We run a chain of business hotels with restaurants, and night staff are hard to find. We are going to tender for a tray delivery robot with an advertising screen in its chest and a turning head.

1. Volume: 500 robots a year.
2. Four open tray levels, 10 kg on each, with 180 mm clear height between levels.
3. 1.0 m/s on the level. Fully laden, it climbs ramps of 1 in 12 and crosses door sills of 8 mm. Our floors are uneven, and it must not lose its steering on them.
4. From full speed on the level it brakes within 0.4 m, with all wheels on the floor.
5. It turns on the spot within a 650 mm circle, wherever the head looks. Height up to 1,450 mm, mass up to 50 kg.
6. 24 V supply, 60 W average draw, 6 hours of mixed service between charges.
7. It charges at our existing docks: two sprung pins 75 mm apart, 152 mm above the floor, 29.4 V, 4 A. A plug-in charger must also work.
8. A 21.5 inch portrait screen in the chest and a 10.1 inch touch screen as the head, which turns at least 40 degrees each way.
9. It finds its own way, stops for people and stops ahead of stairs. Emergency stop button to IEC 60947-5-5.
10. Switched off, it stays put on a ramp. One person can still push a dead robot away.
11. A spilt drink must not reach the electronics.
12. The battery is changed on site without lifting or tipping the robot.
13. Price: under 4,800 dollars each, with no more than 150,000 dollars of tooling in total.

The maker will be a robot or appliance firm with machining, sheet metal and assembly in house. Its suppliers cast, mould, form, extrude, print, press rubber, cut foam, paint, plate and build circuit boards.

The designer's answer:

**What the ramp, the sill and the stop ask for**

I size for the limits: 50 kg of robot and 40 kg of goods.

- Ramp of 1 in 12: 90 x 9.81 x 0.083 = 73 N. Rolling drag at 1.5% adds 13 N, and pulling away at 0.5 m/s2 adds 45 N. Together 131 N, or 131 x 0.0825 / 2 = 5.4 N m a wheel on 165 mm tyres.
- Stop: 1.5 m/s2 from 1.0 m/s takes 1 / (2 x 1.5) = 0.33 m.
- Sill: I take three times the laden load on the front castors, about 780 N up and 780 N back.
- Energy: 60 W x 6 h = 360 Wh.

**Keeping six wheels on an uneven floor**

Two driven wheels on the middle axis let the robot turn on the spot. Four castors steady it.

| Support | With 8 mm under one wheel | Result |
|---|---|---|
| All six wheels fixed | A tyre can hang free, and steering goes | Rejected |
| Sprung drive wheels, fixed castors | At friction 0.5 the laden ramp needs 262 N on the tyres. Springs set for that take 59% of a 45 kg robot's weight off the castors | Rejected |
| Two rockers, fixed front castors | Four supports: one front castor takes the load, the other none | Rejected |
| Two rockers and a swinging front beam | Three pivots, so all six wheels stay loaded | Chosen |

Each rocker has a drive wheel 115 mm ahead of its pivot and a castor behind it, so grip grows with the payload. The tyres carry about 305 N together when laden (estimate, to be tested). The ramp then needs friction of 131 / 305 = 0.43.

Rubber buffers stop rockers and beam at 4.02 degrees. The front castors stand 144 mm apart, so the beam takes 144 x sin 4.02 = 10.1 mm.

All three pivots use the same fork, sleeve, bushes and shoulder screw. In a sill strike the beam's pin sees 780 N x 91 mm = 71 N m. Over 29 mm between bushes, plus half the upward load, that is 2.8 kN on one bush, or 21 MPa.

**Drive and brakes**

Hub motors of 8 N m rated and 15 N m peak cover the 5.4 N m without a gearbox, and leave the middle of the base free. At 695 degrees a second the tyre runs at 1.0 m/s. Spring-applied brakes of 6 N m each hold 12 / 0.0825 = 145 N against the ramp's 73 N. A hold-to-run button on the rear column frees them for pushing.

**A slot for the lidar**

The lidar needs a view near the floor, so base and torso are separated by a slot from 194 to 234 mm high, bridged by four 20 mm steel posts. The lidar hangs through the deck plate into it. The front post stands 90 mm ahead of the lidar's axis and hides 2 x asin(10 / 90) = 13 degrees. The depth camera and the front ultrasonic pair cover that sector.

Two drop sensors meet the floor 520 mm ahead of the front castor swivels. Less 333 mm of braking, that leaves 187 mm, or 0.19 s to react.

**Trays held at both ends**

Shelves on the front frame alone would put 100 N x 156 mm = 15.6 N m on bolts 20 mm apart, a pull of 780 N for each shelf. A slim rear column takes about half of each load instead, and carries the stop button where staff can reach it. The price is that trays are loaded from the sides.

The lowest tray lies in the deck; three stand on shelves. The least clear height is 204 mm, from the lowest tray's rim to the side lips of the shelf above.

**A head that turns over the top tray**

A servo on the neck's axis would block the cables and carry the head on its own bearings. I put it beside a hollow spindle with an 18 mm bore, through a 32 to 48 tooth gear pair.

- Torque: a 1.1 kg head within 165 mm of the axis has at most 0.030 kg m2. Reaching 60 degrees a second in 0.2 s takes 0.16 N m; the drive gives 1 N m rated.
- Bearings: a 50 N press near the top of the screen puts about 157 N on the upper 6805 bearing and 107 N on the lower, 65 mm apart.
- Sweep: the turned head reaches about 124 mm behind the neck's axis. The top tray's floor therefore starts 136 mm behind it, which makes that tray shorter from front to rear.

**Materials, and the tooling limit**

The front shell alone is 858 mm tall. I expect one injection mould of that size to take most of the 150,000 dollars, so the large covers and the trays are vacuum-formed on one-sided tools. Only three head and shoulder pieces are injection-moulded.

| Pieces | Material and process | What it asks of the shape |
|---|---|---|
| Base plate, castor seats | S355, 4 mm, laser | Flat, with all holes in one sheet |
| Pivot forks | S235, laser, bent, milled | Both ears reamed in line |
| Rockers, beam, axle clamps | 6061-T6 bar, sawn, milled | Plain blocks |
| Pivot sleeves | C45, turned, hardened, ground | Plain tube |
| Deck plate, gussets, shoulder member | S235, 3 mm, laser; all but the deck plate bent | Bend radius of one thickness |
| Sensor brackets, battery tray and strap | DC01, 2 mm, laser; all but the lidar's bracket bent | As above |
| Uprights | 6063-T6 tube, sawn, drilled | Straight |
| Shelves, head bracket | 5052-H32, 3 mm, laser, bent | Flanges bent from the same sheet |
| Large covers, trays | ABS, vacuum-formed | Draft, round edges, bonded bosses |
| Head shell, bezel, shoulder cap | ABS, injection-moulded | Even walls, drafted posts |
| Bumper | EPDM, pressed | Strips off its core |
| Neck, spindle | 6061-T6, turned | Round |

The base plate is S355 because I estimate 215 MPa in it when both front castors strike a sill (to be tested). S235 would leave only 9%.

**Bought parts, power and cables**

Bought: hub motors, castors, battery, motor driver, both computers, displays, lidar, cameras, servo and switches. The power and controller boards are our own.

The pack has seven cells: 25.9 V x 15 Ah = 388 Wh. It stands on edge behind the axle, its underside 30 mm above the floor, to keep the weight low. Dock and socket each charge through their own diode, so exposed contacts stay dead.

One loom passes the slot behind the lidar and rises behind the chest screen, except the stop button's cable, which goes up the rear column. The head's leads run through the spindle with room to twist.

**Assembly and service**

1. Fit forks, rockers, beam, wheels and motor driver under the base plate.
2. Add posts and base shell, then boards and battery from above, and close the floor hatch.
3. Add deck plate, uprights, display carrier and computers.
4. Fit neck, covers and head, then shelves, rear column and trays.

To change the battery, lift out the lowest tray and undo ten lid screws, eight hatch screws and four strap screws. The floor hatch comes out tilted, past the tongue that carries the lidar's bracket. Two rear hatches open on the computers.

**Check against the brief**

| Need | Verdict |
|---|---|
| 500 a year | Met: processes chosen for it |
| Four levels of 10 kg, 180 mm clear | Height met: at least 204 mm. Strength of shelves and trays with 10 kg at an edge has to be worked out |
| 1.0 m/s, ramp of 1 in 12 | Met on torque: 5.4 of 8 N m. Grip to be tested |
| 8 mm sill | Met on travel: 10.1 mm. Missed at a crawl with friction 0.5: the 63 mm front castors need a push of 260 x 21 / 23.5 = 232 N to mount it, and the tyres grip with 305 x 0.5 = 153 N. Larger castor wheels or a run-up must be worked out, then tested |
| Braking in 0.4 m | 0.33 m calculated, which leaves the drive 0.07 s to respond. It takes 90 x 1.5 = 135 N of grip while weight shifts forward; the tyres' load then has to be worked out. Rear castors should lift only at about 2.4 m/s2; to be tested |
| 650 mm circle | Met: 555 mm at the bumper, about 570 mm with the head turned. The wider base and deeper bumper must stay within 650 mm |
| 1,450 mm, 50 kg | Height met: 1,302 mm. Mass not shown: 45 to 47.5 kg by estimate; to be weighed. The changes named here may add 2.5 kg at most, so their masses must be added up first |
| 24 V, 60 W, 6 h | Draw too close to call: 45 W of electronics and 56 W of drives for a quarter of the time make 59 W by estimate; to be measured. At 60 W a new pack gives 388 / 60 = 6.5 h. Below 93% of its capacity, a worn pack misses it. An 18 Ah pack, 466 Wh, must replace it: heavier, but good down to 77% |
| Docks and plug | Places met: contacts 75 mm apart, 152 mm high. The diodes' drop keeps the pack below its full 7 x 4.2 = 29.4 V, so transistor switches with hardly any drop must replace them |
| Screens, head 40 degrees | Met: 45 degrees each way |
| People, stairs | To be tested, as is finding its own way; missed for stairs behind or beside it |
| Stop button | Met: bought to the standard |
| Holds on a ramp, can be pushed | Met on brake torque: 145 N against 73 N; grip to be tested. Pushing: met with charge in the pack, the stop button out and the release button held; missed with a flat pack, when the brakes release only with the charger plugged in. A small reserve battery must feed the release button then; its size has to be worked out |
| Spills | To be tested: deck lid and floor hatch are sealed, but the rear hatches' vents face the trays. They must get hoods that open downward; cooling to be tested. Four 13 mm screwdriver holes in the back cover need plugs |
| Battery change | Met, with 22 screws |
| Price, tooling | Not costed: piece prices and tool quotes must be added up before release. Formed covers, laser-cut sheet and shared pivot parts serve it |

Weak spots that I accept, unless a change is named:

- The swinging beam costs sideways stability. Empty, a push at 1,050 mm height should lift a wheel at about 30 N and tip the robot at about 62 N. The drive wheels and rockers must stand wider apart, in a wider base; how far has to be worked out from the lean of a guest.
- The bumper has only about 2 mm of travel after it trips, so the other sensors must slow the robot first. At 1.5 m/s2 that stops it only from 0.08 m/s, so the bumper must be deeper, its travel worked out with the speed allowed near people.
- Nothing looks down for stairs behind or beside the robot. Drop sensors must watch there too, with a reach still to be worked out and more sockets on the navigation computer.
- Down a ramp, grip limits braking, so it keeps to 0.5 m/s there.
- Driven laden without a pause, it runs about 3 hours.
- Wheels, castors and motor driver come out from below.

Not yet in the model:

- Holding up its release: the wider base with its wheel spacing, bumper travel, the added drop sensors, the remedy for the sill, vent hoods, hole plugs, charge switches and reserve battery.
- Able to follow later: the larger pack, if it fits the present bay, which must be settled before release.

design.py (build123d, millimetres) builds the pieces and their assembly, and ends with product, the parts list, where each made piece names the folder of its shop programs. Its other words: bodies: what moves as one, the first standing still; joins: how the copies of a body hold; joints: a tree, each at 0 in the pose drawn; stops: copies that meet at the end of a range; couples: gears, screws, belts and cables; rolls: how it runs on the floor; cables: drawn only; order: each copy with the way it comes from, and how far; show: about six seconds of the product at work; along: threaded on before the wire is fixed; carries: the load of its use; yearly: how many are made in a year; spec: the ratings, loads, sizes and flows of such a product; drives: what moves each axis; tools: tool points with their payload; tolerances: datums, sizes and fits that matter, by piece. Part 1 of 4:

FILE: design.py
"""Tray delivery robot with a chest screen and a turning head. The front looks toward -y."""

import functools
import math

from build123d import *


# Covers. Outlines are corners (u, v) or (u, v, radius); a half outline is mirrored about u = 0.
WALL = 3  # outer covers
THIN_WALL = 2.5  # inner covers, trays and mouldings
SEAM = 0.6  # gap between two covers

BASE_R, BASE_DRAFT = 272.5, 1.5  # at the lower edge
BASE_BOTTOM, BASE_TOP, BASE_EDGE_R = 23, 194, 6
BASE_OPENING_R = 253
FLOOR_R, FLOOR_T = 266, 3
WALL_LEAST, WALL_MOST = 2.2, 4  # of the formed base shell; all that is fitted in it grips over this range
BUMPER_R, BUMPER_BOTTOM, BUMPER_TOP = 277.5, 34, 64
BUMPER_Z, BUMPER_CROWN, BUMPER_EDGE_R = (BUMPER_BOTTOM + BUMPER_TOP) / 2, 1, 2  # its middle stands ahead of its edges
BUMPER_SKIN, BUMPER_WEB, BUMPER_FOOT = 1.5, 1, 4  # it is hollow: its face hangs by a thin web from a narrow foot
RIB_L, RIB_W, RIB_PITCH, RIB_LEAN, RIB_PLAY = 4, 1.2, 6.5, 15, 0.1  # three ribs behind the face press the ribbon switch, and then fold over
EDGE_Z, EDGE_W, EDGE_T = 47, 25, 1.2  # ribbon switch, behind all of the face but the foot
EDGE_ANGLE, EDGE_LEAD_HOLE = 180, 6  # where its lead goes in
SONAR_D, SONAR_BODY_D, SONAR_PROUD, SONAR_Z = 28, 24, 4, 104
SONAR_PAIRS, SONAR_SPREAD = (-62, 0, 62), 4.25  # degrees from straight ahead
SONAR_ANGLES = [pair + side * SONAR_SPREAD for pair in SONAR_PAIRS for side in (-1, 1)]
PORT_Z = 152  # dock contacts, main switch and charge socket
CONTACT_ANGLES, SWITCH_ANGLE, SOCKET_ANGLE = (172, 188), 148, 212
SWITCH_D, SWITCH_THREAD_L, SWITCH_NUT_H = 22, 12, 3  # round rocker switch, M22 x 1
SWITCH_HOLE, SOCKET_HOLE = SWITCH_D + 0.5, 16.5  # GX16 socket
CONTACT_D, CONTACT_STUD_L = 20, 18
CUP_SHANK_L = WALL_LEAST - 0.4  # it ends inside the wall, so that the contact's nut clamps the wall

BODY_R = 265
RING_BOTTOM, RING_TOP, SHOULDER_Z = 234, 296, 1092
RING_SEAM_Y = -70  # front shell to rear ring
RING_SEAM_ANGLE = math.degrees(math.asin((-RING_SEAM_Y - SEAM) / BODY_R))
PANEL_Y, PANEL_KNEE_Z, PANEL_SLOPE, PANEL_KNEE_R = -214, 458, 20, 150
PANEL_ROLL_R, PANEL_EDGE_R, PANEL_BACK_Y, CAP_TOP = 60, 8, -183, 1106
SHIELD = [(0, 293, 88), (105, 369, 320), (159.5, 456, 130), (159.5, 1052, 60), (181, 1084, 40), (215, 1108)]
SIDE_EDGE = [(218, RING_TOP, 34), (197.8, 905, 260), (239, 1042, 150), (234, 1112)]
SCREEN_W, SCREEN_H, SCREEN_Z = 287, 488, 770
SCREEN_CORNER_R = 3
LENS_D, LENS_PITCH, LENS_Z = 19, 47, 1038
DEPTH_W, DEPTH_H, DEPTH_Z = 64, 25, 394
DEPTH_Y = PANEL_Y - (PANEL_KNEE_Z - DEPTH_Z) * math.tan(math.radians(PANEL_SLOPE))

WING_LINE = [(-101, 298), (-145.5, 309, 30), (-172, 917, 228), (-107, 1047, 72), (-119, 1125)]  # back cover from the side
SPINE_Y = -105  # inner face of the back cover
SPINE = [(200, -185), (168, SPINE_Y, 20)]
BACK_LAP = 1.5  # the back cover's edge stands out beside the white shell
DECK_TOP, DECK_SKIRT_Z, DECK_EDGE_R, DECK_DRAFT = 306, 275, 10, 2
DECK_FRONT_Y, DECK_NOTCH_W, DECK_WELL_Z, DECK_WELL_PLAY = -134, 332, 289, 4
SCOOP_ANGLE, SCOOP_AT, SCOOP_R, SCOOP_Z, SCOOP_EDGE_R = 110, 245, 30, 311, 4  # finger scoops under the lowest tray's rim, which also drain the well
SCOOP_NOTCH_D, DRAIN_NOTCH_D = 52, 36  # in the deck lid and in the deck plate's rim
# Shoulder cap: z, radius at the sides, y of the front, y of the rear, corner radius.
CAP_ROWS = [(SHOULDER_Z + 0.5, BODY_R, -192, -102.5, 14), (1099, 260, -182, -104.3, 16), (1103.5, 250, -171, -110, 16), (CAP_TOP, 232, -156, -118, 14)]
CAP_ROOM = [(SHOULDER_Z - 1, 263, -190, -104.5, 12), (1097.5, 258, -180, -106.2, 14), (1101.3, 249, -170, -111.5, 15), (CAP_TOP - THIN_WALL, 231, -155.5, -119, 13)]
COLUMN_W, COLUMN_FRONT_Y, COLUMN_BACK_Y = 150, 212, 252.5  # rear column
COLUMN_CORNER_R, COLUMN_EDGE_R, COLUMN_DRAFT = 26, 6, 4
STOP_Y, STOP_HOLE = 232.5, 22.5  # 22 mm stop button to IEC 60947-5-5
STOP_NUT_D, LEDGE_INSET = 28, 6.5  # the liner's ledge bears the column's top round the nut
RELEASE_X, RELEASE_Z = 35, 1066  # hold-to-run brake release, in the column's back beside the stop button
RELEASE_D, RELEASE_HOLE, RELEASE_TRAVEL = 16, 16.2, 2.5  # 16 mm panel push button
RELEASE_DEPTH, RELEASE_THREAD_L, RELEASE_TAB_X, RELEASE_TAB_L = 26, 15, 4, 7
HATCH_LAP = 8
BACK_OPENING_W, BACK_OPENING_H, BACK_OPENING_Z = 236, 182, (643, 901)  # to the two computers, the chest display's screws and the servo
BACK_HATCH_W, HATCH_SCREW_PITCH = 304, 130
HATCH_SCREW_Z = tuple(z + side * HATCH_SCREW_PITCH / 2 for z in BACK_OPENING_Z for side in (-1, 1))
VENTS = [(x, z, 60, 3.5) for x in (-72, 0, 72) for z in (47, 56, 65, 74)]  # from a hatch's middle
SERVICE_W, SERVICE_L, SERVICE_Y, SERVICE_R = 264, 188, 32, 5  # opening in the slot floor, over boards and battery
SEAL_W, SEAL_T, SEAL_SQUEEZE = 14, 3, 1  # sponge seals under the floor hatch and the deck lid
HATCH_PILLARS = [(side * x, SERVICE_Y + y) for side in (-1, 1) for end in (-1, 1) for x, y in (
    (70, end * (SERVICE_L + SEAL_W) / 2), ((SERVICE_W + SEAL_W) / 2, end * 52))]
LID_SCREW_LINE = [(62, -84.5), (165, -84.5), (218, -10), (172, 135), (70, 188)]  # under the lowest tray's hollow rim
LID_SCREWS = [(side * x, y) for side in (-1, 1) for x, y in LID_SCREW_LINE]

TRAY_R, WIDE_TRAY_R, TRAY_H = 233, 238.5, 16
TRAY_FRONT_Y, TRAY_BACK_Y, TRAY_CORNER_R = -92, 200, 50
TOP_TRAY_FRONT_Y = -36  # its dish begins behind the sweep of the head
TRAY_RIM, TRAY_EDGE_R, TRAY_DRAFT, DISH_DRAFT = 26, 5, 5, 20
SHELF_Z = (536, 794, 1052)
TRAY_BURR = 0.1  # a tray stands on its trimmed rim
PIN_INSET, PIN_X, PIN_ANGLE = 8.5, 148, 52  # pins in a tray's hollow rim, close to its steep outer wall
PIN_D, PIN_L = 7.1, 14  # self-clinching standoff M4

# Head: x across, y up along the face from its lower edge, z out of the face.
HEAD_Y, HEAD_Z, HEAD_LEAN = -197, 1143, 18
BEZEL_DEPTH, BEZEL_RIM, FACE_T = 10, 2.5, 1
BEZEL_FLOOR_Z = -4.5  # the display and the bosses stand on it
# Rows: z, half width below, half width above, lower middle, lower corner, upper corner, upper middle, corner radius.
HEAD_ROWS = [(-BEZEL_DEPTH, 130, 161, 2.5, 11, 156, 166.5, 6),
             (-28, 124, 153, 11.5, 15, 151, 161, 12),
             (-55, 108, 130, 25, 27, 138, 146, 20),
             (-74, 90, 105, 34.5, 36, 123, 128, 24),
             (-84, 72, 80, 42, 43, 110, 113, 22)]
HEAD_LENS_D, HEAD_LENS_Y, HEAD_NUB_W, HEAD_NUB_H = 11, 154, 13, 1.2
HEAD_SCREEN_W, HEAD_SCREEN_H, HEAD_SCREEN_Y = 235, 143, 84  # 10.1 inch 1024 x 600 panel, its wide border up, behind the camera
HEAD_WINDOW_W, HEAD_WINDOW_H, HEAD_WINDOW_Y = 225, 128, 80  # round the active area of 222.7 x 125.3
HEAD_CAMERA_L, HEAD_CAMERA_W, HEAD_CAMERA_T = 60, 8, 3.2
DISPLAY_PAD_W, DISPLAY_PAD_T, DISPLAY_PAD_SQUEEZE = 60, 2, 0.6
HEAD_BOSS_D, HEAD_BOSS_Z, HEAD_PILOT = 6, -13.5, 2.3
HEAD_SHELL_SCREWS = [(side * x, y) for side in (-1, 1) for x, y in ((121, 34), (138, 134))]
HEAD_BRACKET_SCREWS = [(side * 121, y) for side in (-1, 1) for y in (62, 108)]
NECK_OPENING_Y, NECK_OPENING_Z, NECK_OPENING_W = 42, -46.5, 58
MIC_Y, MIC_Z, MIC_PITCH, MIC_HOLE, MIC_SCREW_X = 149, -28, 24, 3, 72
HEAD_FOOT_W, HEAD_WINDOWS = 110, [(side * 60, 88, 50, 34) for side in (-1, 1)]  # of the head bracket

# Neck
NECK_D, NECK_Y, NECK_BOTTOM, NECK_TOP = 60, -146, 1078, 1154
NECK_LIP, NECK_LIP_D, NECK_SCREW_R, NECK_THREAD_L = 4, 33, 24.25, 11
BEARING_BORE, BEARING_D, BEARING_W = 25, 37, 7  # 6805
SPACER_L = NECK_TOP - NECK_LIP - NECK_BOTTOM - 2 * BEARING_W
SPINDLE_BOTTOM, SPINDLE_BORE, SPINDLE_SHOULDER_D = 1049, 18, 28
FLANGE_D, FLANGE_Z, FLANGE_T, FLANGE_SCREW_R = 58, 1156, 7, 20
FLANGE_SCREW_ANGLES = (0, 180, 225, 315)
THREAD_L, RELIEF_W, RELIEF_D = 9, 3, 22.6  # M25 x 1.5
SPINDLE_NUT_D, SPINDLE_NUT_H = 38, 7  # DIN 981 KM 5
KEY_W, KEY_L, KEY_Z, KEY_SEAT = 3, 10, 1069, 1.8  # DIN 6885 A 3 x 3 x 10
PAN, PAN_STOP = 45, 50  # the controller's limit, and the stop pin's
STOP_PIN_D, STOP_PIN_L, STOP_PIN_DEPTH, STOP_PIN_R = 5, 16, 10, 24  # ISO 8734
MODULE, GEAR_TEETH, PINION_TEETH, BACKLASH = 1, 48, 32, 0.1
GEAR_Z, GEAR_W, GEAR_HUB_D, GEAR_HUB_H = 1057, 8, 34, 16
GEAR_BORE, GEAR_NOSE_D, KEYWAY_R = 25.02, 28.6, 13.9
SERVO_X, SERVO_Z = MODULE * (GEAR_TEETH + PINION_TEETH) / 2, 1045
SERVO_L, SERVO_W, SERVO_OFFSET, SERVO_EAR_T = 40.4, 20, 10.1, 2.5  # standard 40 x 20 servo
SERVO_HOLES = [(SERVO_OFFSET + a * 49.5 / 2, b * 5) for a in (-1, 1) for b in (-1, 1)]
SPLINE_D, SPLINE_ROOT_D, SPLINE_TEETH, SPLINE_TOP = 5.9, 5.4, 25, 15.4  # 25-tooth servo spline
SOCKET_DEPTH = SERVO_Z + SPLINE_TOP - GEAR_Z
SERVO_PILLARS = [(x, side * 18.5) for x in (28, 80) for side in (-1, 1)]
SERVO_PLATE_X, SERVO_PLATE_L, SERVO_PLATE_W = 53.5, 66, 47
MESH_SETTING, SERVO_CABLE_X = 2, 88  # the plate slides so far to set the backlash

# Chassis
SHEET, HEAVY_SHEET, STRIP = 2, 3, 4  # bent with an inner radius of one thickness
CLEAR = {3: 3.4, 4: 4.5, 5: 5.5, 6: 6.6, 8: 9}  # ISO 273 clearance holes
PLATE_R, PLATE_Z, PLATE_T = 258, 125, 4  # wheels and castors hang under it
PLATE_TOP = PLATE_Z + PLATE_T
PLATE_WINDOWS = [(side * 88, -112, 66, 50) for side in (-1, 1)]
WHEEL_D, WHEEL_W, TRACK = 165, 50, 450  # 6.5 inch hub motor
AXLE_D, AXLE_FLAT, AXLE_L, AXLE_FLAT_L = 17, 6.5, 88, 43
BRAKE_D, BRAKE_Z = 84, (-44, -29)  # spring-applied, on the motor's inner side
NOTCH_X, NOTCH_W, BRAKE_NOTCH_X, BRAKE_NOTCH_W = 192, 164, 176, 60
# The body stands on three pivots, so that all six wheels keep their load on a twisted floor. The front castors share a cross beam, which
# swings only sideways and takes the body's weight as it slows. Each swing arm is a rocker, with a drive wheel ahead of its pivot
# and a rear castor behind it: the tyres' grip grows with the payload, and braking presses them down.
ARM_W, ARM_H = 40, 20
ARM_X = TRACK / 2 - (AXLE_L - AXLE_FLAT_L) - ARM_W / 2  # the shoulder at the end of the axle's flat lies against the arm's side
ARM_NOSE, ARM_AXLE, ARM_TAIL = 139, 115, 68  # from its pivot
PIVOT_Y, PIVOT_Z = ARM_AXLE, WHEEL_D / 2 + AXLE_FLAT + ARM_H / 2
BUSH_BORE, BUSH_D, BUSH_L, BUSH_FLANGE_D, BUSH_WALL = 12, 14, 12, 20, 1  # ISO 3547 flanged bush
PIVOT_D, PIVOT_BORE, PIVOT_L = BUSH_BORE - 0.03, 8, ARM_W + 2 * BUSH_WALL + 0.3
SHOULDER_L, SHOULDER_THREAD_L, PIVOT_WASHER_T = 50, 11, 1.6  # ISO 7379 shoulder screw 8 x 50, M6
FORK_L, FORK_EAR_R, FORK_SCREWS = 48, 12, [(a * 9, b * 9) for a in (-1, 1) for b in (-1, 1)]
CLAMP_L, CLAMP_H, CLAMP_GAP, AXLE_GROOVE = 44, 30, 0.5, AXLE_D + 0.04
CLAMP_SCREWS = [(a * 12, b * 15) for a in (-1, 1) for b in (-1, 1)]
# Dowels to ISO 8734 set the wheels parallel: two locate each fork on the base plate, and two each axle's clamp on its arm.
DOWEL_PRESS, DOWEL_PLAY = 0.02, 0.02  # pressed into plate and arm; fork and clamp slide on
FORK_DOWEL_D, FORK_DOWEL_L, FORK_DOWELS = 4, 10, [(0, -18), (0, 18)]
FORK_SLOT_W, FORK_SLOT_L = FORK_DOWEL_D + 0.04, FORK_DOWEL_D + 1  # a fork's second dowel stands in a slot, which points at the first and only keeps the fork from turning
CLAMP_DOWEL_D, CLAMP_DOWEL_L, CLAMP_DOWEL_DEPTH, CLAMP_DOWELS = 5, 16, 9, [(0, -15), (0, 15)]
FRONT_CASTOR, REAR_CASTOR = (72, -195), (82, 187)  # they swivel over 5 clear of the shell, with beam and rockers at their stops too
CASTOR_PLATE, CASTOR_PITCH, CASTOR_WHEEL_D, CASTOR_TRAIL = 60, 48, 63, 22  # 63 mm plate castor, 85 high
CASTOR_H = PIVOT_Z - ARM_H / 2 - STRIP
CASTOR_HOLES = [(a * CASTOR_PITCH / 2, b * CASTOR_PITCH / 2) for a in (-1, 1) for b in (-1, 1)]
SEAT = [(47, 152, 10), (128, 152, 10), (143, 135, 6), (179, 135, 8), (179, 183, 8), (117, 222, 10), (47, 222, 10)]  # joins an arm and its castor
SEAT_SCREWS = [(a * 12, y) for a in (-1, 1) for y in (30, 58)]  # from the pivot
BEAM_Y, BEAM_L, BEAM_H = FRONT_CASTOR[1], 2 * FRONT_CASTOR[0] + CASTOR_PLATE, ARM_H + STRIP  # as wide as the castors' plates
BEAM_WAIST_L, BEAM_WAIST_R = 64, 6.5  # there it is as wide as an arm, and takes the same fork, sleeve and bushes
BEAM_BACK_L, BEAM_END_H = 124, 12  # its back meets the buffers; its ends are thinner
BUFFER_D, BUFFER_TIP_D, BUFFER_H, BUFFER_REACH = 20, 16.8, 12, 50  # one each side of a pivot
BUFFERS = [(side * ARM_X, PIVOT_Y + end * BUFFER_REACH) for side in (-1, 1) for end in (-1, 1)] + [(side * BUFFER_REACH, BEAM_Y) for side in (-1, 1)]
POST_D, POST_CIRCLE_R, POST_THREAD_L = 20, 240, 17
POST_ANGLES = (-53, 0, 53, 180)
BRACKET_ANGLES, BRACKET_W, BRACKET_SCREW_R = (-170, -118, -32, 32, 118, 170), 24, (230, 248)
BRACKET_Z, SHELL_SINK_D = 55, 6.9  # the shell's screws lie sunk under the bumper's switch
BATTERY_L, BATTERY_W, BATTERY_H, BATTERY_Y, BATTERY_Z = 210, 70, 130, 80, 30  # on edge, behind the axle; it lifts out through the hatch
BATTERY_PLAY, BATTERY_PLUG_X, BATTERY_PLUG_Y = 1.5, -50, -26
PAD_L, PAD_W, PAD_T = 180, 32, 6
PAD_SQUEEZE = 2  # of each pad
BATTERY_TRAY_SCREWS = [(a * 121, b * 26) for a in (-1, 1) for b in (-1, 1)]
STRAP_SCREWS = [(a * 121, b * 8) for a in (-1, 1) for b in (-1, 1)]
DRIVER_Y, DRIVER_SCREWS = -6, [(a * 70, b * 30) for a in (-1, 1) for b in (-1, 1)]
DRIVER_W, DRIVER_L, DRIVER_FLANGE = 124, 97, 3  # under the plate, which cools it
LIDAR_D, LIDAR_Y, LIDAR_BOTTOM, LIDAR_CHAMFER = 92, -150, 199, 12
LIDAR_SCREW_PITCH, LIDAR_BRACKET_SCREWS = 50, [(-20, -67), (20, -67)]  # it hangs through the deck plate and comes out through the deck
LIDAR_TONGUE_W, LIDAR_TONGUE_Y = 64, -58
BOARD_T, STANDOFF_L, BOARD_HOLE, BOARD_MARGIN = 1.6, 10, 3.2, 5
BASE_BOARD_T = 2  # power and controller boards, stiff under their plugs
BOARD_Z = PLATE_Z + 14  # on longer standoffs, clear of the leads of relays and fuses
POWER_BOARD_AT, POWER_BOARD_SIZE = (-42, -9), (176, 104)
CONTROLLER_AT, CONTROLLER_SIZE = (89, -9), (104, 80)  # it lies turned a quarter, its sonar plugs toward +x
POWER_PLUGS = {"battery": (44, 44), "motors": (66, -43), "switch": (18, 44), "dock": (6, 44), "socket": (-6, 44), "stop": (-24, 44),
               "screens": (-82, 20), "display": (-82, -6), "navigation": (-82, -18), "controller": (20, -46), "right brake": (-14, -46), "left brake": (-4, -46)}
CONTROLLER_PLUGS = {**{f"sonar {k}": (14 * (k - 2.5), -32) for k in range(6)}, "can": (-46, -10), "link": (-42, 12), "supply": (-24, 32), "servo": (20, 32),
                    "bumper": (46, -8), "pack": (46, 8)}
MOTOR_GROMMET, FRONT_GROMMET, SIDE_GROMMET = (0, -125), (34, -234), (204, -108)  # in the base plate; the front sonars' leads rise ahead of the beam
PLATE_GROMMETS = [MOTOR_GROMMET, *[(side * x, y) for x, y in (FRONT_GROMMET, SIDE_GROMMET) for side in (-1, 1)]]
GROMMET_HOLE, GROMMET_BORE = 20, 14
LOOM_Y, LOOM_HOLE, LOOM_R, LOOM_CABLE_D, LOOM_CABLES = 161, 30, 8, 4.5, 6  # sealed in slit grommets

# Torso frame
DECK_PLATE_R, DECK_PLATE_Z = 260, 236
DECK_PLATE_TOP = DECK_PLATE_Z + HEAVY_SHEET
TUBE_W, TUBE_D, TUBE_WALL = 20, 40, 2
FRONT_X, FRONT_Y, FRONT_TOP = 140, -126, 1075
REAR_X, REAR_Y, REAR_TOP = 30, 225, 1046
SLEEVE_D = 10  # keeps a through bolt from crushing the tube, and goes in from the side of the bolt's head
NUT_HOLE, NUT_HEAD_T = 7, 1  # M5 blind rivet nut
SHELF_W, SHELF_NOSE_W, SHELF_LIP, SHELF_FLANGE = 416, 312, 20, 46
SHELF_LIP_FRONT, SHELF_LIP_BACK, SHELF_CORNER_R, SHELF_INSET = -66, 92, 6, 1.5
SPACER_HEAD_D, SPACER_HEAD_T = 12, 4  # rivet nuts whose heads reach through the back cover
LEDGE_W, LEDGE_D, LEDGE_SCREWS, LEDGE_PLAY = 110, 36, [(-44, 188), (44, 188)], 3  # a shelf's rear end lies on a bracket, screwed through slots
SHELF_BOLT_DROPS = (17, 37)
SHELF_BOLT_Z = [z - drop for z in SHELF_Z for drop in SHELF_BOLT_DROPS]
COVER_SCREW_Z, CARRIER_SCREW_Z = (380,), (400, 700, 980)
GUSSET_L, GUSSET_FOOT, GUSSET_BOLT_Z = 90, 30, (264, 335)
GUSSET_SCREWS = [(18, -32), (18, 32)]  # from the upright's inner face
FOOT_W, FOOT_D, FOOT_BOLT_Z, FOOT_SCREWS = 110, 34, (257, 275), [(-40, -23), (40, -23)]
STOP_CABLE_Z, STOP_CABLE_HOLE = 268, 12
MEMBER_FRONT_Y, MEMBER_BOLT_Z, MEMBER_BOLT_PITCH = -184, 1060, 18
CAP_SCREWS, CAP_PILOT_L = [(-108, -135), (108, -135)], 25
BOSS_D, BOSS_L, BOSS_PILOT, BOSS_PILOT_L = 14, 36, 3.4, 16
CARRIER_Y = PANEL_Y + WALL + BOSS_L
CARRIER_WEB_W, CARRIER_W, CARRIER_BOTTOM, CARRIER_TOP = 224, 356, 350, 1052
CARRIER_FLANGE_Y = FRONT_Y - TUBE_D / 2 - NUT_HEAD_T - SHEET
PANEL_BOSS_X, PANEL_BOSS_Z = 100, (510, 1030)
PANEL_BOSSES = [(side * PANEL_BOSS_X, z) for side in (-1, 1) for z in PANEL_BOSS_Z]
ACCESS_D, ACCESS_DROP = 14, 24  # a driver reaches their screws through the shelves' flanges and the back cover
BOSS_CLEAR = 5.5  # bosses are bonded in a jig; these holes take up what is left
COLUMN_BOSS_Z = (400, 680, 960)
WING_BOSS_X, WING_BOSS_W, WING_BOSS_H, WING_BOSS_Z = 168, 16, 20, (440, 740, 1030)
RING_BOSS_R, RING_BOSS_W, RING_BOSS_H = 251, 24, 12
FRONT_BOSS_ANGLES, REAR_BOSS_ANGLES = (-68, -30, 30, 68), (-155, -124, -82, 82, 124, 155)
VESA = 100
COMPUTER_Z, COMPUTER_HOLES = 920, [(a * 68, b * 46) for a in (-1, 1) for b in (-1, 1)]
NAVIGATOR_Z, NAVIGATOR_SCREWS = 595, [(a * 62, b * 35) for a in (-1, 1) for b in (-1, 1)]
LENS_SCREW_PITCH, DEPTH_SCREW_PITCH, DEPTH_BODY = 88, 45, 24
DROP_X, DROP_Y, DROP_TILT, DROP_RISE = 80, -162, 25, 17  # drop sensors: through the slot they see the floor 520 ahead of the front castors
DROP_W, DROP_H, DROP_T, DROP_SCREW_PITCH = 35, 21, 13, 24
DROP_FOOT, DROP_FOOT_SCREWS = 28, [(-10, 19), (10, 19)]
DROP_WINDOW_W, DROP_WINDOW_L = 38, 65  # in the deck plate: it clears the whole of each lens by 5 degrees all round
CAMERA_BRACKET_SCREWS = [(-20, 440), (20, 440)]
SPEAKER_AT, SPEAKER_PITCH = [(-184, 62), (184, 62)], 53  # 66 mm loudspeaker
CARRIER_WINDOWS = [(0, 395, 90, 50), (0, 490, 120, 60), (0, 676, 120, 46), (0, SCREEN_Z, 70, 60), (0, 920, 100, 110), (0, 1005, 110, 30), (0, LENS_Z, 24, 17)]
SHELF_WINDOWS = [(side * 78, y, 120, 90) for side in (-1, 1) for y in (-12, 102)]

# Bought parts
HUB_SLOTS, HUB_POLES = 27, 30
DRIVER_PLUG_X, DRIVER_PLUG_Y, DRIVER_PLUG_Z = (-48, -16, 16, 48), 57, 16  # right motor, supply, CAN, left motor
NAVIGATOR_PLUGS = {"right drop": -45, "supply": -27, "depth camera": -9, "lidar": 9, "link": 27, "left drop": 45}  # along its lower edge
NAVIGATOR_PLUG_Y, NAVIGATOR_PLUG_Z = 56, 14
COMPUTER_PLUG_X, COMPUTER_PLUG_Y = (-48, -24, 0, 24, 48), 50
CLIP_REACH, CLIP_Z, CLIP_STAGGER = STANDOFF_L + 4, (400, 665), 12
RISERS = {"display": -74, "screens": -81, "right speaker": -88, "left speaker": 81, "servo": SERVO_CABLE_X}  # cables behind the display carrier
THIN_NUT_H = 3.2  # a ring terminal lies between this nut and a lock nut
RING_TERMINAL_HOLE = 6.4  # hole in the ring
RING_TERMINAL_B = 11.6  # ring's outer diameter
RING_TERMINAL_T = 0.75  # ring thickness
RING_TERMINAL_F = 11  # from the stud's axis to the sleeve
RING_TERMINAL_H = 10  # sleeve length
RING_TERMINAL_BARREL = 3.3  # barrel's outer diameter; its bore is BARREL - 2 T
RING_TERMINAL_BARRELL = 4.8  # barrel length
RING_TERMINAL_SLEEVE = 4.3  # sleeve diameter before crimping
STOP_TRAVEL, STOP_SEAL_T = 5, 1
TAP_DRILL = {3: 2.5, 4: 3.3, 5: 4.2, 6: 5, 8: 6.8}
STANDOFF_D = 4.2  # self-clinching, M3
CLINCH_HOLE, CLINCH_BODY = {4: 5.4, 6: 8.7}, {4: (7.9, 2), 6: (11, 4)}  # self-clinching nuts, where sheet is thinner than a thread is wide
LOCK_NUTS = {6: (10, 5.2, 7)}  # ISO 7040: across flats, metal, whole height
SCREW_HEADS = {  # diameter, height, key
    "ISO4762": {3: (5.5, 3, 2.5), 4: (7, 4, 3), 5: (8.5, 5, 4), 6: (10, 6, 5), 8: (13, 8, 6)},
    "ISO7380": {4: (7.6, 2.2, 2.5), 5: (9.5, 2.75, 3)},
    "ISO10642": {3: (6.72, 1.86, 2), 4: (8.96, 2.48, 2.5)},
    "ISO7045": {3: (5.6, 2.4, 0)},
    "TAPPING": {2.9: (5.5, 2.4, 0), 4.2: (8, 3.5, 0)}}

UP, DOWN = (Align.CENTER, Align.CENTER, Align.MIN), (Align.CENTER, Align.CENTER, Align.MAX)
FAR = 1500  # longer than the robot, for cuts through all


def sin(degrees):
    return math.sin(math.radians(degrees))


def cos(degrees):
    return math.cos(math.radians(degrees))


def tan(degrees):
    return math.tan(math.radians(degrees))


def around(radius, angle):
    """The point at an angle from straight ahead."""
    return radius * sin(angle), -radius * cos(angle)


def shifted(points, by):
    return [(x + by[0], y + by[1]) for x, y in points]


def mirrored(half):
    return [*half, *[(-u, *rest) for u, *rest in reversed(half) if u]]


def outline(corners, plane=Plane.XY, grow=0):
    """A closed outline with rounded corners."""
    with BuildSketch(plane) as sketch:
        with BuildLine():
            Polyline(*[corner[:2] for corner in corners], close=True)
        make_face()
        for u, v, radius in (corner for corner in corners if len(corner) > 2):
            fillet(sketch.vertices().sort_by_distance((u, v, 0))[0], radius)
        if grow:
            offset(amount=grow, kind=Kind.INTERSECTION)
    return sketch.sketch


def bent(line, thickness, plane):
    """The section of a bent sheet, which lies to the left of the line."""
    points = [Vector(*point) for point in line]
    ways = [(b - a).normalized() for a, b in zip(points, points[1:])]
    near, far = [], []
    for point, before, after in zip(points, [ways[0], *ways], [*ways, ways[-1]]):
        other = point + (before + after).rotate(Axis.Z, 90) * (thickness / (1 + before.dot(after)))
        turn = before.cross(after).Z
        radii = [(), ()] if abs(turn) < 1e-9 else [(2 * thickness,), (thickness,)][::1 if turn > 0 else -1]
        near.append((point.X, point.Y, *radii[0]))
        far.append((other.X, other.Y, *radii[1]))
    return outline(near + far[::-1], plane)


def drill(plane, points, diameter, depth=None):
    """Holes from the plane along its normal, or through all."""
    with BuildSketch(plane) as holes:
        with Locations(*points):
            Circle(diameter / 2)
    extrude(holes.sketch, amount=depth or FAR, both=not depth, mode=Mode.SUBTRACT)


def slots(plane, places):
    """Round-ended slots (u, v, length along u, length along v) through all."""
    with BuildSketch(plane) as sketch:
        for u, v, long, wide in places:
            with Locations((u, v)):
                SlotOverall(max(long, wide), min(long, wide), rotation=0 if long > wide else 90)
    extrude(sketch.sketch, amount=FAR, both=True, mode=Mode.SUBTRACT)


def swing(reach, above, to):
    """The angle by which an arm turns up until a point of it is at a height over the pivot."""
    return math.degrees(math.asin(to / math.hypot(reach, above)) - math.atan2(above, reach))


def keep_between(axis, low, high):
    """Trims the piece in hand to a range along an axis."""
    with Locations(Plane(axis.direction * low, z_dir=axis.direction)):
        Box(2 * FAR, 2 * FAR, high - low, align=UP, mode=Mode.INTERSECT)


def base_radius(z):
    return BASE_R - (z - BASE_BOTTOM) * tan(BASE_DRAFT)


def on_base_wall(angle, z, out=0):
    """A place on the base shell, with z pointing out of its wall."""
    return Rot(0, 0, angle) * Pos(0, -base_radius(z), z) * Rot(90 - BASE_DRAFT, 0, 0) * Pos(0, 0, out)


HEAD = Location((0, HEAD_Y, HEAD_Z), (90 - HEAD_LEAN, 0, 0))
DEPTH_CAMERA = Location((0, DEPTH_Y, DEPTH_Z), (90 - PANEL_SLOPE, 0, 0))
STOP_BUTTON = Location((0, STOP_Y, SHOULDER_Z - (STOP_Y - COLUMN_FRONT_Y) * tan(COLUMN_DRAFT)), (-COLUMN_DRAFT, 0, 0))
RELEASE = Location((RELEASE_X, COLUMN_BACK_Y, RELEASE_Z), (-90, 0, 0))
DROP_SEAT = Location((0, -DROP_RISE * sin(DROP_TILT), DROP_RISE * cos(DROP_TILT)), (90 + DROP_TILT, 0, 0))  # on its bracket
CONTROLLER = Location((*CONTROLLER_AT, BOARD_Z), (0, 0, 90))
ROCK = round(swing(BUFFER_REACH + BUFFER_TIP_D / 2 - 1, ARM_H / 2, PLATE_Z - BUFFER_H - PIVOT_Z), 2)  # of rockers and beam: enough for a 10 sill under any wheel, or the foot of a 5 degree ramp
POSTS = [around(POST_CIRCLE_R, angle) for angle in POST_ANGLES]
BASE_HOLES = [
    *[(angle, SONAR_Z, SONAR_BODY_D) for angle in SONAR_ANGLES],
    *[(angle, PORT_Z, SONAR_BODY_D) for angle in CONTACT_ANGLES],
    (SWITCH_ANGLE, PORT_Z, SWITCH_HOLE), (SOCKET_ANGLE, PORT_Z, SOCKET_HOLE), (EDGE_ANGLE, EDGE_Z, EDGE_LEAD_HOLE)]


# Covers: each is its outer form less the same form one wall further in.

def base_form(inset, bottom=BASE_BOTTOM):
    with BuildPart() as form:
        wall, top = inset / cos(BASE_DRAFT), BASE_TOP - inset
        section = [(0, bottom), (base_radius(bottom) - wall, bottom), (base_radius(top) - wall, top, BASE_EDGE_R - inset), (0, top)]
        revolve(outline(section, Plane.XZ), Axis.Z)
    return form.part


def make_base_shell():
    with BuildPart() as shell:
        add(base_form(0))
        add(base_form(WALL, BASE_BOTTOM - 1), mode=Mode.SUBTRACT)
        drill(Plane.XY, [(0, 0)], 2 * BASE_OPENING_R)
        for angle, z, diameter in BASE_HOLES:
            with Locations(on_base_wall(angle, z)):
                Cylinder(diameter / 2, 4 * WALL, mode=Mode.SUBTRACT)
        with Locations(*[on_base_wall(angle, BRACKET_Z) for angle in BRACKET_ANGLES]):
            CounterSinkHole(CLEAR[3] / 2, SHELL_SINK_D / 2, 2 * WALL, 90)
    return shell.part


def service_opening(grow=0):
    with BuildSketch() as opening:
        with Locations((0, SERVICE_Y)):
            RectangleRounded(SERVICE_W + 2 * grow, SERVICE_L + 2 * grow, SERVICE_R + grow)
    return opening.sketch


def deck_opening():
    """Through deck and deck plate; the floor hatch passes it."""
    return service_opening(SEAL_W + 1)


def make_slot_floor():
    with BuildPart() as floor:
        Cylinder(FLOOR_R, FLOOR_T, align=UP)
        drill(Plane.XY, POSTS, POST_D + 1)
        drill(Plane.XY, [(0, LOOM_Y)], LOOM_HOLE)
        drill(Plane.XY, HATCH_PILLARS, CLEAR[4])
        extrude(service_opening(), amount=FAR, both=True, mode=Mode.SUBTRACT)
    return floor.part


def make_floor_hatch():  # laps over the slot floor, on its seal
    with BuildPart() as hatch:
        extrude(service_opening(SEAL_W), amount=SHEET)
        drill(Plane.XY, HATCH_PILLARS, CLEAR[4])
    return hatch.part


def make_hatch_seal():
    with BuildPart() as seal:
        extrude(service_opening(SEAL_W), amount=SEAL_T)
        extrude(service_opening(), amount=SEAL_T, mode=Mode.SUBTRACT)
        drill(Plane.XY, HATCH_PILLARS, CLEAR[4])
    return seal.part


def on_wall(low, high, inner, outer):
    """The section of a band on the base shell's wall."""
    return [(base_radius(z) + out, z) for out, z in ((inner, low), (outer, low), (outer, high), (inner, high))]


def bumper_section(skin=0, web=0):
    """The bumper's outside; with a skin and a web, the room inside it, which is open below."""
    edge, high = BUMPER_R - BUMPER_CROWN - skin, BUMPER_TOP - web
    with BuildSketch() as section:
        with BuildLine():
            face = ThreePointArc((edge, BUMPER_BOTTOM), (BUMPER_R - skin, BUMPER_Z), (edge, high))
            Polyline(face @ 1, (base_radius(high) + web, high), (base_radius(BUMPER_BOTTOM) + web, BUMPER_BOTTOM), face @ 0)
        make_face()
        fillet(section.vertices().sort_by_distance((edge, high))[0], BUMPER_EDGE_R - skin)
        if not skin:
            chamfer(section.vertices().sort_by_distance((edge, BUMPER_BOTTOM))[0], BUMPER_SKIN / 2)
    return section.sketch


def make_bumper():
    """Only its foot is glued to the shell; its whole face floats on the ribbon switch."""
    with BuildPart() as bumper:
        with BuildSketch(Plane.XZ):
            add(bumper_section())
            add(bumper_section(BUMPER_SKIN, BUMPER_WEB), mode=Mode.SUBTRACT)
            with Locations(*[(BUMPER_R - 2 * BUMPER_SKIN, BUMPER_Z + k * RIB_PITCH) for k in (-1, 0, 1)]):
                Rectangle(RIB_L, RIB_W, RIB_LEAN)
            Polygon(*on_wall(BASE_BOTTOM, BUMPER_TOP - BUMPER_FOOT, -WALL, EDGE_T + RIB_PLAY), align=None, mode=Mode.SUBTRACT)
        revolve(axis=Axis.Z)
    return bumper.part


@functools.cache
def front_form(inset):
    """The body's cylinder, cut by the shield's flat, its slope and the roll at its top."""
    low, high, radius = RING_BOTTOM - 40, SHOULDER_Z + 7, BODY_R - inset
    slope_end = (PANEL_Y - (PANEL_KNEE_Z - low + 20) * tan(PANEL_SLOPE), low - 20)
    profile = [slope_end, (PANEL_Y, PANEL_KNEE_Z, PANEL_KNEE_R), (PANEL_Y, CAP_TOP, PANEL_ROLL_R), (10, CAP_TOP), (10, low - 20)]
    with BuildPart() as form:
        with Locations((0, 0, low)):
            Cylinder(radius, high - low, align=UP, rotation=(0, 0, 90))
        extrude(outline(profile, Plane.YZ, -inset), amount=FAR, both=True, mode=Mode.INTERSECT)
        rim = [e for e in form.edges() if abs(math.hypot(e.center().X, e.center().Y) - radius) < 0.01 and e.center().Y < 0 and low + 1 < e.center().Z < high - 0.5]
        fillet(rim, PANEL_EDGE_R - inset)
    return form.part


def side_outline(grow=0):
    """The front shell from the front."""
    return outline(mirrored([(BODY_R + 15, RING_BOTTOM - 20), (BODY_R + 15, RING_TOP), *SIDE_EDGE]), Plane.XZ, grow)


def shield_outline(grow=0):
    return outline(mirrored(SHIELD), Plane.XZ, grow)


def make_front_shell():
    with BuildPart() as shell:
        add(front_form(0))
        add(front_form(WALL), mode=Mode.SUBTRACT)
        keep_between(Axis.Y, -FAR, RING_SEAM_Y)
        keep_between(Axis.Z, RING_BOTTOM, SHOULDER_Z)
        extrude(side_outline(), amount=FAR, both=True, mode=Mode.INTERSECT)
        extrude(shield_outline(SEAM), amount=FAR, both=True, mode=Mode.SUBTRACT)
    return shell.part


def screen_window(inset=0):
    with BuildSketch(Plane.XZ) as window:
        with Locations((0, SCREEN_Z)):
            RectangleRounded(SCREEN_W + 1 - 2 * inset, SCREEN_H + 1 - 2 * inset, 11 if inset else SCREEN_CORNER_R + 0.5)
    return window.sketch


def depth_window(grow=0):
    with BuildSketch(Plane.XZ) as window:
        with Locations((0, DEPTH_Z - WALL / 2 * sin(PANEL_SLOPE))):
            SlotOverall(DEPTH_W + 1.5 + 2 * grow, DEPTH_H + 0.5 + 2 * grow)
    return window.sketch

def make_front_panel():
    with BuildPart() as panel:
        add(front_form(0))
        add(front_form(WALL), mode=Mode.SUBTRACT)
        keep_between(Axis.Y, -FAR, PANEL_BACK_Y)
        keep_between(Axis.Z, RING_BOTTOM, SHOULDER_Z)
        extrude(shield_outline(), amount=FAR, both=True, mode=Mode.INTERSECT)
        extrude(screen_window(), amount=FAR, both=True, mode=Mode.SUBTRACT)
        extrude(depth_window(), amount=FAR, both=True, mode=Mode.SUBTRACT)
        drill(Plane.XZ, [(-LENS_PITCH / 2, LENS_Z), (LENS_PITCH / 2, LENS_Z)], LENS_D + 1)
    return panel.part


def make_rear_ring():
    with BuildPart() as ring:
        with BuildSketch(Plane.XZ.rotated((0, 0, -RING_SEAM_ANGLE))):
            with Locations((BODY_R - WALL, RING_BOTTOM)):
                Rectangle(WALL, RING_TOP - RING_BOTTOM, align=Align.MIN)
        revolve(axis=Axis.Z, revolution_arc=180 + 2 * RING_SEAM_ANGLE)
    return ring.part


@functools.cache
def back_form(grow):
    """Two wings that follow the white shell's edge, and the spine that stands out between them."""
    low, high, front = WING_LINE[0][1], WING_LINE[-1][1], SPINE[0][1]
    with BuildPart() as form:
        extrude(outline([(front, low), *WING_LINE, (front, high)], Plane.YZ, grow), amount=BODY_R, both=True)
        extrude(outline(mirrored(SPINE), grow=grow), amount=FAR, dir=(0, 0, 1))
        keep_between(Axis.Z, DECK_TOP - 5, SHOULDER_Z + 20)
    return form.part


def back_opening():
    with BuildSketch(Plane.XZ) as opening:
        with Locations(*[(0, z) for z in BACK_OPENING_Z]):
            RectangleRounded(BACK_OPENING_W, BACK_OPENING_H, 12)
    return opening.sketch


def make_back_cover():
    with BuildPart() as cover:
        add(back_form(THIN_WALL))
        add(back_form(0), mode=Mode.SUBTRACT)
        keep_between(Axis.Y, SPINE[0][1] + 1, 0)
        keep_between(Axis.Z, DECK_TOP + SEAM, SHOULDER_Z)
        extrude(side_outline(BACK_LAP), amount=FAR, both=True, mode=Mode.INTERSECT)
        drill(Plane.XZ, [(side * FRONT_X, z) for side in (-1, 1) for z in SHELF_BOLT_Z] + PANEL_BOSSES, SPACER_HEAD_D + 1)
        drill(Plane.XZ, [(side * FRONT_X, z) for side in (-1, 1) for z in COVER_SCREW_Z + HATCH_SCREW_Z], CLEAR[5])
        extrude(back_opening(), amount=FAR, both=True, mode=Mode.SUBTRACT)
    return cover.part


def make_back_hatch():
    with BuildPart() as hatch:
        with BuildSketch():
            RectangleRounded(BACK_HATCH_W, BACK_OPENING_H + 2 * HATCH_LAP, 12)
        extrude(amount=WALL)
        slots(Plane.XY, VENTS)
        drill(Plane.XY, [(a * FRONT_X, b * HATCH_SCREW_PITCH / 2) for a in (-1, 1) for b in (-1, 1)], CLEAR[5])
    return hatch.part


def tray_outline(radius, inset, z, front=TRAY_FRONT_Y):
    """A circle about the robot's axis, cut straight at the front and the rear."""
    with BuildSketch(Plane.XY.offset(z)) as sketch:
        Circle(radius - inset, align=None)
        with Locations((0, (front + TRAY_BACK_Y) / 2)):
            Rectangle(FAR, TRAY_BACK_Y - front - 2 * inset, mode=Mode.INTERSECT)
        fillet([v for v in sketch.vertices() if abs(v.Y) > 1], TRAY_CORNER_R - inset)
    return sketch.sketch


def tray_form(radius, inset, bottom=0, front=TRAY_FRONT_Y):
    top, floor = TRAY_H - inset, THIN_WALL - inset
    with BuildPart() as form:
        extrude(tray_outline(radius, inset / cos(TRAY_DRAFT) + bottom * tan(TRAY_DRAFT), bottom, front), amount=top - bottom, taper=TRAY_DRAFT)
        dish = TRAY_RIM - inset / cos(DISH_DRAFT) - (top - THIN_WALL) * tan(DISH_DRAFT)
        extrude(tray_outline(TRAY_R, dish, top, front), amount=floor - top, taper=DISH_DRAFT, mode=Mode.SUBTRACT)
        fillet(form.edges().filter_by_position(Axis.Z, floor - 0.01, floor + 0.01), TRAY_EDGE_R + inset)
        fillet(form.edges().group_by(Axis.Z)[-1], TRAY_EDGE_R - inset)
    return form.part


def make_tray(radius=TRAY_R, front=TRAY_FRONT_Y):
    with BuildPart() as tray:
        add(tray_form(radius, 0, 0, front))
        add(tray_form(radius, THIN_WALL, -1, front), mode=Mode.SUBTRACT)
    return tray.part


def make_wide_tray():
    return make_tray(WIDE_TRAY_R)


def make_top_tray():
    return make_tray(front=TOP_TRAY_FRONT_Y)


def tray_pins(radius=TRAY_R, front=TRAY_FRONT_Y):
    return [(side * x, y) for side in (-1, 1) for x, y in ((PIN_X, front + PIN_INSET), around(radius - PIN_INSET, 180 - PIN_ANGLE))]


def scoop(radius):
    """A round-ended groove that runs outward along z."""
    with BuildPart() as groove:
        with BuildSketch(Plane.XZ):
            with Locations((0, radius)):
                SlotCenterToCenter(2 * radius, 2 * radius, rotation=90)
            split(bisect_by=Plane.YZ)
        revolve(axis=Axis.Z)
    return groove.part


def deck_form(inset, bottom=DECK_SKIRT_Z):
    top, floor = DECK_TOP - inset, DECK_WELL_Z + THIN_WALL - inset
    radius = BODY_R - WALL - SEAM - inset / cos(DECK_DRAFT) + (DECK_SKIRT_Z - bottom) * tan(DECK_DRAFT)
    with BuildPart() as form:
        with Locations((0, 0, bottom)):
            Cone(radius, radius - (top - bottom) * tan(DECK_DRAFT), top - bottom, align=UP)
        fillet(form.edges().group_by(Axis.Z)[-1], DECK_EDGE_R - inset)
        well = -DECK_WELL_PLAY - inset / cos(TRAY_DRAFT) - (top - DECK_WELL_Z - THIN_WALL) * tan(TRAY_DRAFT)
        extrude(tray_outline(TRAY_R, well, top), amount=floor - top, taper=TRAY_DRAFT, mode=Mode.SUBTRACT)  # well for the lowest tray
        fillet(form.edges().filter_by_position(Axis.Z, floor - 0.01, floor + 0.01), WALL + inset)
        fillet(form.faces().sort_by(Axis.Z)[-1].inner_wires()[0].edges(), TRAY_EDGE_R - inset)
        with Locations(*[Plane((*around(SCOOP_AT, side * SCOOP_ANGLE), SCOOP_Z), (0, 0, 1), (*around(1, side * SCOOP_ANGLE), 0)) for side in (-1, 1)]):
            add(scoop(SCOOP_R + inset), mode=Mode.SUBTRACT)
        fillet(form.edges(Select.NEW), SCOOP_EDGE_R - inset)
    return form.part


def deck_notch():
    """Room for the front uprights."""
    return outline(mirrored([(DECK_NOTCH_W / 2, DECK_FRONT_Y - 15), (DECK_NOTCH_W / 2, SPINE_Y + 0.5, 6)]))


def deck_slot(inset=0):
    """Room for the rear uprights."""
    with BuildSketch() as slot:
        with Locations((0, REAR_Y)):
            RectangleRounded(2 * REAR_X + TUBE_D + 5 - 2 * inset, TUBE_W + 6 - 2 * inset, 4.5 + inset)
    return slot.sketch


def make_deck():
    with BuildPart() as deck:
        add(deck_form(0))
        add(deck_form(THIN_WALL, DECK_SKIRT_Z - 1), mode=Mode.SUBTRACT)
        keep_between(Axis.Y, DECK_FRONT_Y, FAR)
        extrude(deck_notch(), amount=FAR, both=True, mode=Mode.SUBTRACT)
        extrude(deck_slot(), amount=FAR, both=True, mode=Mode.SUBTRACT)
        extrude(deck_opening(), amount=FAR, both=True, mode=Mode.SUBTRACT)
        drill(Plane.XY, LID_SCREWS, CLEAR[4])
    return deck.part


def make_deck_lid():  # carries the lowest tray over the service opening
    with BuildPart() as lid:
        extrude(tray_outline(TRAY_R, 0, 0), amount=SHEET)
        drill(Plane.XY, [around(SCOOP_AT, side * SCOOP_ANGLE) for side in (-1, 1)], SCOOP_NOTCH_D)
        drill(Plane.XY, LID_SCREWS, CLEAR[4])
    return lid.part


def lid_seal_edge(side):
    """Corners of the seal's outer (1) or inner (-1) edge, beside the line of the lid's screws."""
    line = [Vector(*corner) for corner in mirrored(LID_SCREW_LINE[1:])]
    outward = [(b - a).normalized().rotate(Axis.Z, -90) for a, b in zip(line, line[1:] + line[:1])]
    corners = [p + (before + after) * (side * SEAL_W / 2 / (1 + before.dot(after))) for p, before, after in zip(line, outward[-1:] + outward, outward)]
    return [(round(p.X, 2), round(p.Y, 2), 10 + side * SEAL_W / 2) for p in corners]


def make_lid_seal():
    with BuildPart() as seal:
        extrude(outline(lid_seal_edge(1)), amount=SEAL_T, dir=(0, 0, 1))
        extrude(outline(lid_seal_edge(-1)), amount=SEAL_T, dir=(0, 0, 1), mode=Mode.SUBTRACT)
        drill(Plane.XY, LID_SCREWS, CLEAR[4])
    return seal.part


def column_form(inset, front=COLUMN_FRONT_Y, bottom=DECK_TOP + SEAM):
    back = COLUMN_BACK_Y - inset
    half = lambda y: COLUMN_W / 2 - inset / cos(COLUMN_DRAFT) - (y - COLUMN_FRONT_Y) * tan(COLUMN_DRAFT)
    top = lambda y: SHOULDER_Z - inset / cos(COLUMN_DRAFT) - (y - COLUMN_FRONT_Y) * tan(COLUMN_DRAFT)
    with BuildPart() as form:
        extrude(outline(mirrored([(half(front), front), (half(back), back, COLUMN_CORNER_R - inset)])), amount=FAR, dir=(0, 0, 1))
        extrude(outline([(front - 1, bottom), (back + 1, bottom), (back + 1, top(back + 1)), (front - 1, top(front - 1))], Plane.YZ), amount=FAR, both=True, mode=Mode.INTERSECT)
        fillet([e for e in form.faces().sort_by(Axis.Z)[-1].edges() if e.center().Y > front + 1], COLUMN_EDGE_R - inset)
    return form.part


def make_column_cover():
    with BuildPart() as cover:
        add(column_form(0))
        add(column_form(THIN_WALL, COLUMN_FRONT_Y - 1, DECK_TOP - 1), mode=Mode.SUBTRACT)
        with Locations(STOP_BUTTON):
            Cylinder(STOP_HOLE / 2, 4 * THIN_WALL, mode=Mode.SUBTRACT)
        with Locations(RELEASE):
            Cylinder(RELEASE_HOLE / 2, 4 * THIN_WALL, mode=Mode.SUBTRACT)
    return cover.part


def cap_section(z, radius, front, rear, corner):
    with BuildSketch(Plane.XY.offset(z)) as sketch:
        Circle(radius)
        with Locations((0, (front + rear) / 2)):
            Rectangle(FAR, rear - front, mode=Mode.INTERSECT)
        fillet(sketch.vertices(), corner)
    return sketch.sketch


def cap_form(rows):
    with BuildPart() as form:
        loft([cap_section(*row) for row in rows])
    return form.part


def cap_bosses():
    with BuildPart() as bosses:
        with Locations(*[(x, y, NECK_BOTTOM) for x, y in CAP_SCREWS]):
            Cone(3.9, 4.2, CAP_TOP - 1.5 - NECK_BOTTOM, align=UP)
            Cone(BOSS_PILOT / 2 + 0.1, BOSS_PILOT / 2 - 0.1, CAP_PILOT_L, align=UP, mode=Mode.SUBTRACT)
    return bosses.part


def make_shoulder_cap():
    with BuildPart() as cap:
        add(cap_form(CAP_ROWS))
        add(cap_form(CAP_ROOM), mode=Mode.SUBTRACT)
        add(cap_bosses())
        drill(Plane.XY, [(0, NECK_Y)], NECK_D + 1)
    return cap.part


def head_section(z, below, above, low, low_corner, high_corner, high, corner, inset=0):
    with BuildSketch(Plane.XY.offset(z)) as sketch:
        with BuildLine():
            bottom = ThreePointArc((-below, low_corner), (0, low), (below, low_corner))
            top = ThreePointArc((above, high_corner), (0, high), (-above, high_corner))
            Line(bottom @ 1, top @ 0)
            Line(top @ 1, bottom @ 0)
        make_face()
        fillet(sketch.vertices(), corner)
        if inset:
            offset(amount=-inset)
    return sketch.sketch


def face_outline(z, inset):
    return head_section(z, *HEAD_ROWS[0][1:], inset)


def head_form(wall=0):
    """The head's rear shell; with a wall, the room inside it."""
    rows = []
    for k, (z, *sizes, corner) in enumerate(HEAD_ROWS):
        before, after = HEAD_ROWS[max(k - 1, 0)], HEAD_ROWS[min(k + 1, len(HEAD_ROWS) - 1)]
        slopes = [(b - a) / (after[0] - before[0]) for a, b in zip(before[1:], after[1:])]
        sizes = [size + way * wall * math.hypot(1, slope) for size, slope, way in zip(sizes, slopes, (-1, -1, 1, 1, -1, -1))]
        rows.append((z, *sizes, corner - wall))
    with BuildPart() as form:
        loft([head_section(*row) for row in rows])
        if wall:
            keep_between(Axis.Z, HEAD_ROWS[-1][0] + wall, 0)
    return form.part


def neck_opening():
    """Clears the slanting neck by 1 or more, and is open to the front, so that the shell comes off backward with the head in place."""
    with BuildPart() as opening:
        with BuildSketch(Plane.XZ.offset(-NECK_OPENING_Y)):
            with Locations((0, NECK_OPENING_Z)):
                Ellipse(NECK_D / 2 + 1, NECK_OPENING_W / 2)
                Rectangle(NECK_D + 2, -NECK_OPENING_Z, align=(Align.CENTER, Align.MIN))
        extrude(amount=2 * NECK_OPENING_Y, taper=-1)
    return opening.part


def head_wells():
    """Counterbores for the shell's screws, from behind."""
    with BuildPart() as wells:
        with Locations(*[(x, y, HEAD_BOSS_Z - 2) for x, y in HEAD_SHELL_SCREWS]):
            Cone(3.8, 3.1, 50, align=DOWN)
        with Locations(*[(x, y, HEAD_BOSS_Z) for x, y in HEAD_SHELL_SCREWS]):
            Cylinder(1.6, 3, align=DOWN)
    return wells.part


def head_posts():
    """The shell's screw posts, each with a socket for a boss of the bezel."""
    with BuildPart() as posts:
        with Locations(*[(x, y, HEAD_BOSS_Z + 1.5) for x, y in HEAD_SHELL_SCREWS]):
            Cone(5.6, 4.7, 55, align=DOWN)
            Cone(HEAD_BOSS_D / 2 + 0.15, HEAD_BOSS_D / 2 + 0.4, 1.5, align=DOWN, mode=Mode.SUBTRACT)
    return posts.part


def head_room():
    with BuildPart() as room:
        add(head_form(THIN_WALL))
        add(head_posts(), mode=Mode.SUBTRACT)
    return room.part


MIC_HOLES = [((k - 2.5) * MIC_PITCH, MIC_Z) for k in range(6)]


def make_head_shell():
    with BuildPart() as shell:
        add(head_form())
        add(head_room(), mode=Mode.SUBTRACT)
        add(head_wells(), mode=Mode.SUBTRACT)
        add(neck_opening(), mode=Mode.SUBTRACT)
        drill(Plane.XZ.offset(-MIC_Y), MIC_HOLES, MIC_HOLE, -30)
    return shell.part


def make_head_bezel():
    floor = BEZEL_FLOOR_Z
    with BuildPart() as bezel:
        extrude(face_outline(-BEZEL_DEPTH, 0), amount=BEZEL_DEPTH, taper=1.5)
        chamfer(bezel.edges().group_by(Axis.Z)[-1], 0.8)
        with BuildSketch(Plane.XY.offset(-BEZEL_DEPTH)):
            with Locations((0, HEAD_ROWS[0][6] + HEAD_NUB_H - 1.5)):
                SlotOverall(HEAD_NUB_W, 3)
        extrude(amount=BEZEL_DEPTH - 1, taper=1.5)
        extrude(face_outline(0, BEZEL_RIM), amount=-FACE_T, mode=Mode.SUBTRACT)
        extrude(face_outline(-BEZEL_DEPTH, THIN_WALL), amount=BEZEL_DEPTH + floor, taper=1.5, mode=Mode.SUBTRACT)
        with BuildSketch():
            with Locations((0, HEAD_WINDOW_Y)):
                RectangleRounded(HEAD_WINDOW_W, HEAD_WINDOW_H, 1)
            with Locations((0, HEAD_LENS_Y + 1)):  # the camera lies in the floor, ahead of the display's border
                RectangleRounded(HEAD_CAMERA_L + 8, HEAD_CAMERA_W + 0.4, 1)
            with Locations((0, HEAD_LENS_Y)):
                Circle(HEAD_LENS_D / 2 + 0.2)
        extrude(amount=floor, mode=Mode.SUBTRACT)
        with BuildSketch(Plane.XY.offset(floor)):  # ribs that locate the display
            with Locations((0, HEAD_SCREEN_Y)):
                with GridLocations(HEAD_SCREEN_W + 2, 0, 2, 1):
                    Rectangle(1.5, 24)
                with GridLocations(HEAD_SCREEN_W / 2, HEAD_SCREEN_H + 2, 2, 2):
                    Rectangle(24, 1.5)
        extrude(amount=-3, taper=1)
        with Locations(*[(x, y, floor) for x, y in HEAD_SHELL_SCREWS + HEAD_BRACKET_SCREWS]):
            Cone(HEAD_BOSS_D / 2 - 0.1, HEAD_BOSS_D / 2 + 0.05, floor - HEAD_BOSS_Z, align=DOWN)
            Cone(HEAD_PILOT / 2 + 0.1, HEAD_PILOT / 2 - 0.05, floor - HEAD_BOSS_Z, align=DOWN, mode=Mode.SUBTRACT)
    return bezel.part


def make_face_cover():
    """Optically bonded to the touch sensor; it counts as 2.5 of glass."""
    with BuildPart() as cover:
        extrude(face_outline(0, BEZEL_RIM + 0.3), amount=FACE_T)
        drill(Plane.XY, [(0, HEAD_LENS_Y)], HEAD_LENS_D + 0.4)
    return cover.part



def board_holes(size):
    return [(a * (size[0] / 2 - BOARD_MARGIN), b * (size[1] / 2 - BOARD_MARGIN)) for a in (-1, 1) for b in (-1, 1)]


def windows(plane, places, corner=8):
    """Rectangles (u, v, length along u, length along v) through all."""
    with BuildSketch(plane) as sketch:
        for u, v, long, wide in places:
            with Locations((u, v)):
                RectangleRounded(long, wide, corner)
    extrude(sketch.sketch, amount=FAR, both=True, mode=Mode.SUBTRACT)


CASTOR_AT = [(side * x, y) for x, y in (FRONT_CASTOR, REAR_CASTOR) for side in (-1, 1)]
CASTOR_SCREWS = [p for at in CASTOR_AT for p in shifted(CASTOR_HOLES, at)]
BEAM_SCREWS, SEAT_NUTS = shifted(CASTOR_SCREWS[:8], (0, -BEAM_Y)), CASTOR_SCREWS[8:]
FORK_BOLTS = [p for side in (-1, 1) for p in shifted(FORK_SCREWS, (side * ARM_X, PIVOT_Y))] + [(x, BEAM_Y + y) for y, x in FORK_SCREWS]
PLATE_DOWELS = [p for side in (-1, 1) for p in shifted(FORK_DOWELS, (side * ARM_X, PIVOT_Y))] + [(x, BEAM_Y + y) for y, x in FORK_DOWELS]
ARM_SCREWS, ARM_DOWELS = shifted(CLAMP_SCREWS, (0, -ARM_AXLE)) + SEAT_SCREWS, shifted(CLAMP_DOWELS, (0, -ARM_AXLE))
BRACKET_SCREWS = [around(radius, angle) for angle in BRACKET_ANGLES for radius in BRACKET_SCREW_R]
BOARD_SCREWS = shifted(board_holes(POWER_BOARD_SIZE), POWER_BOARD_AT) + shifted(board_holes(CONTROLLER_SIZE[::-1]), CONTROLLER_AT)
RING_BOSS_SCREWS = [around(RING_BOSS_R, angle) for angle in FRONT_BOSS_ANGLES + REAR_BOSS_ANGLES]
DROP_AT = [(side * DROP_X, DROP_Y) for side in (-1, 1)]
DROP_BRACKET_SCREWS = [p for at in DROP_AT for p in shifted(DROP_FOOT_SCREWS, at)]
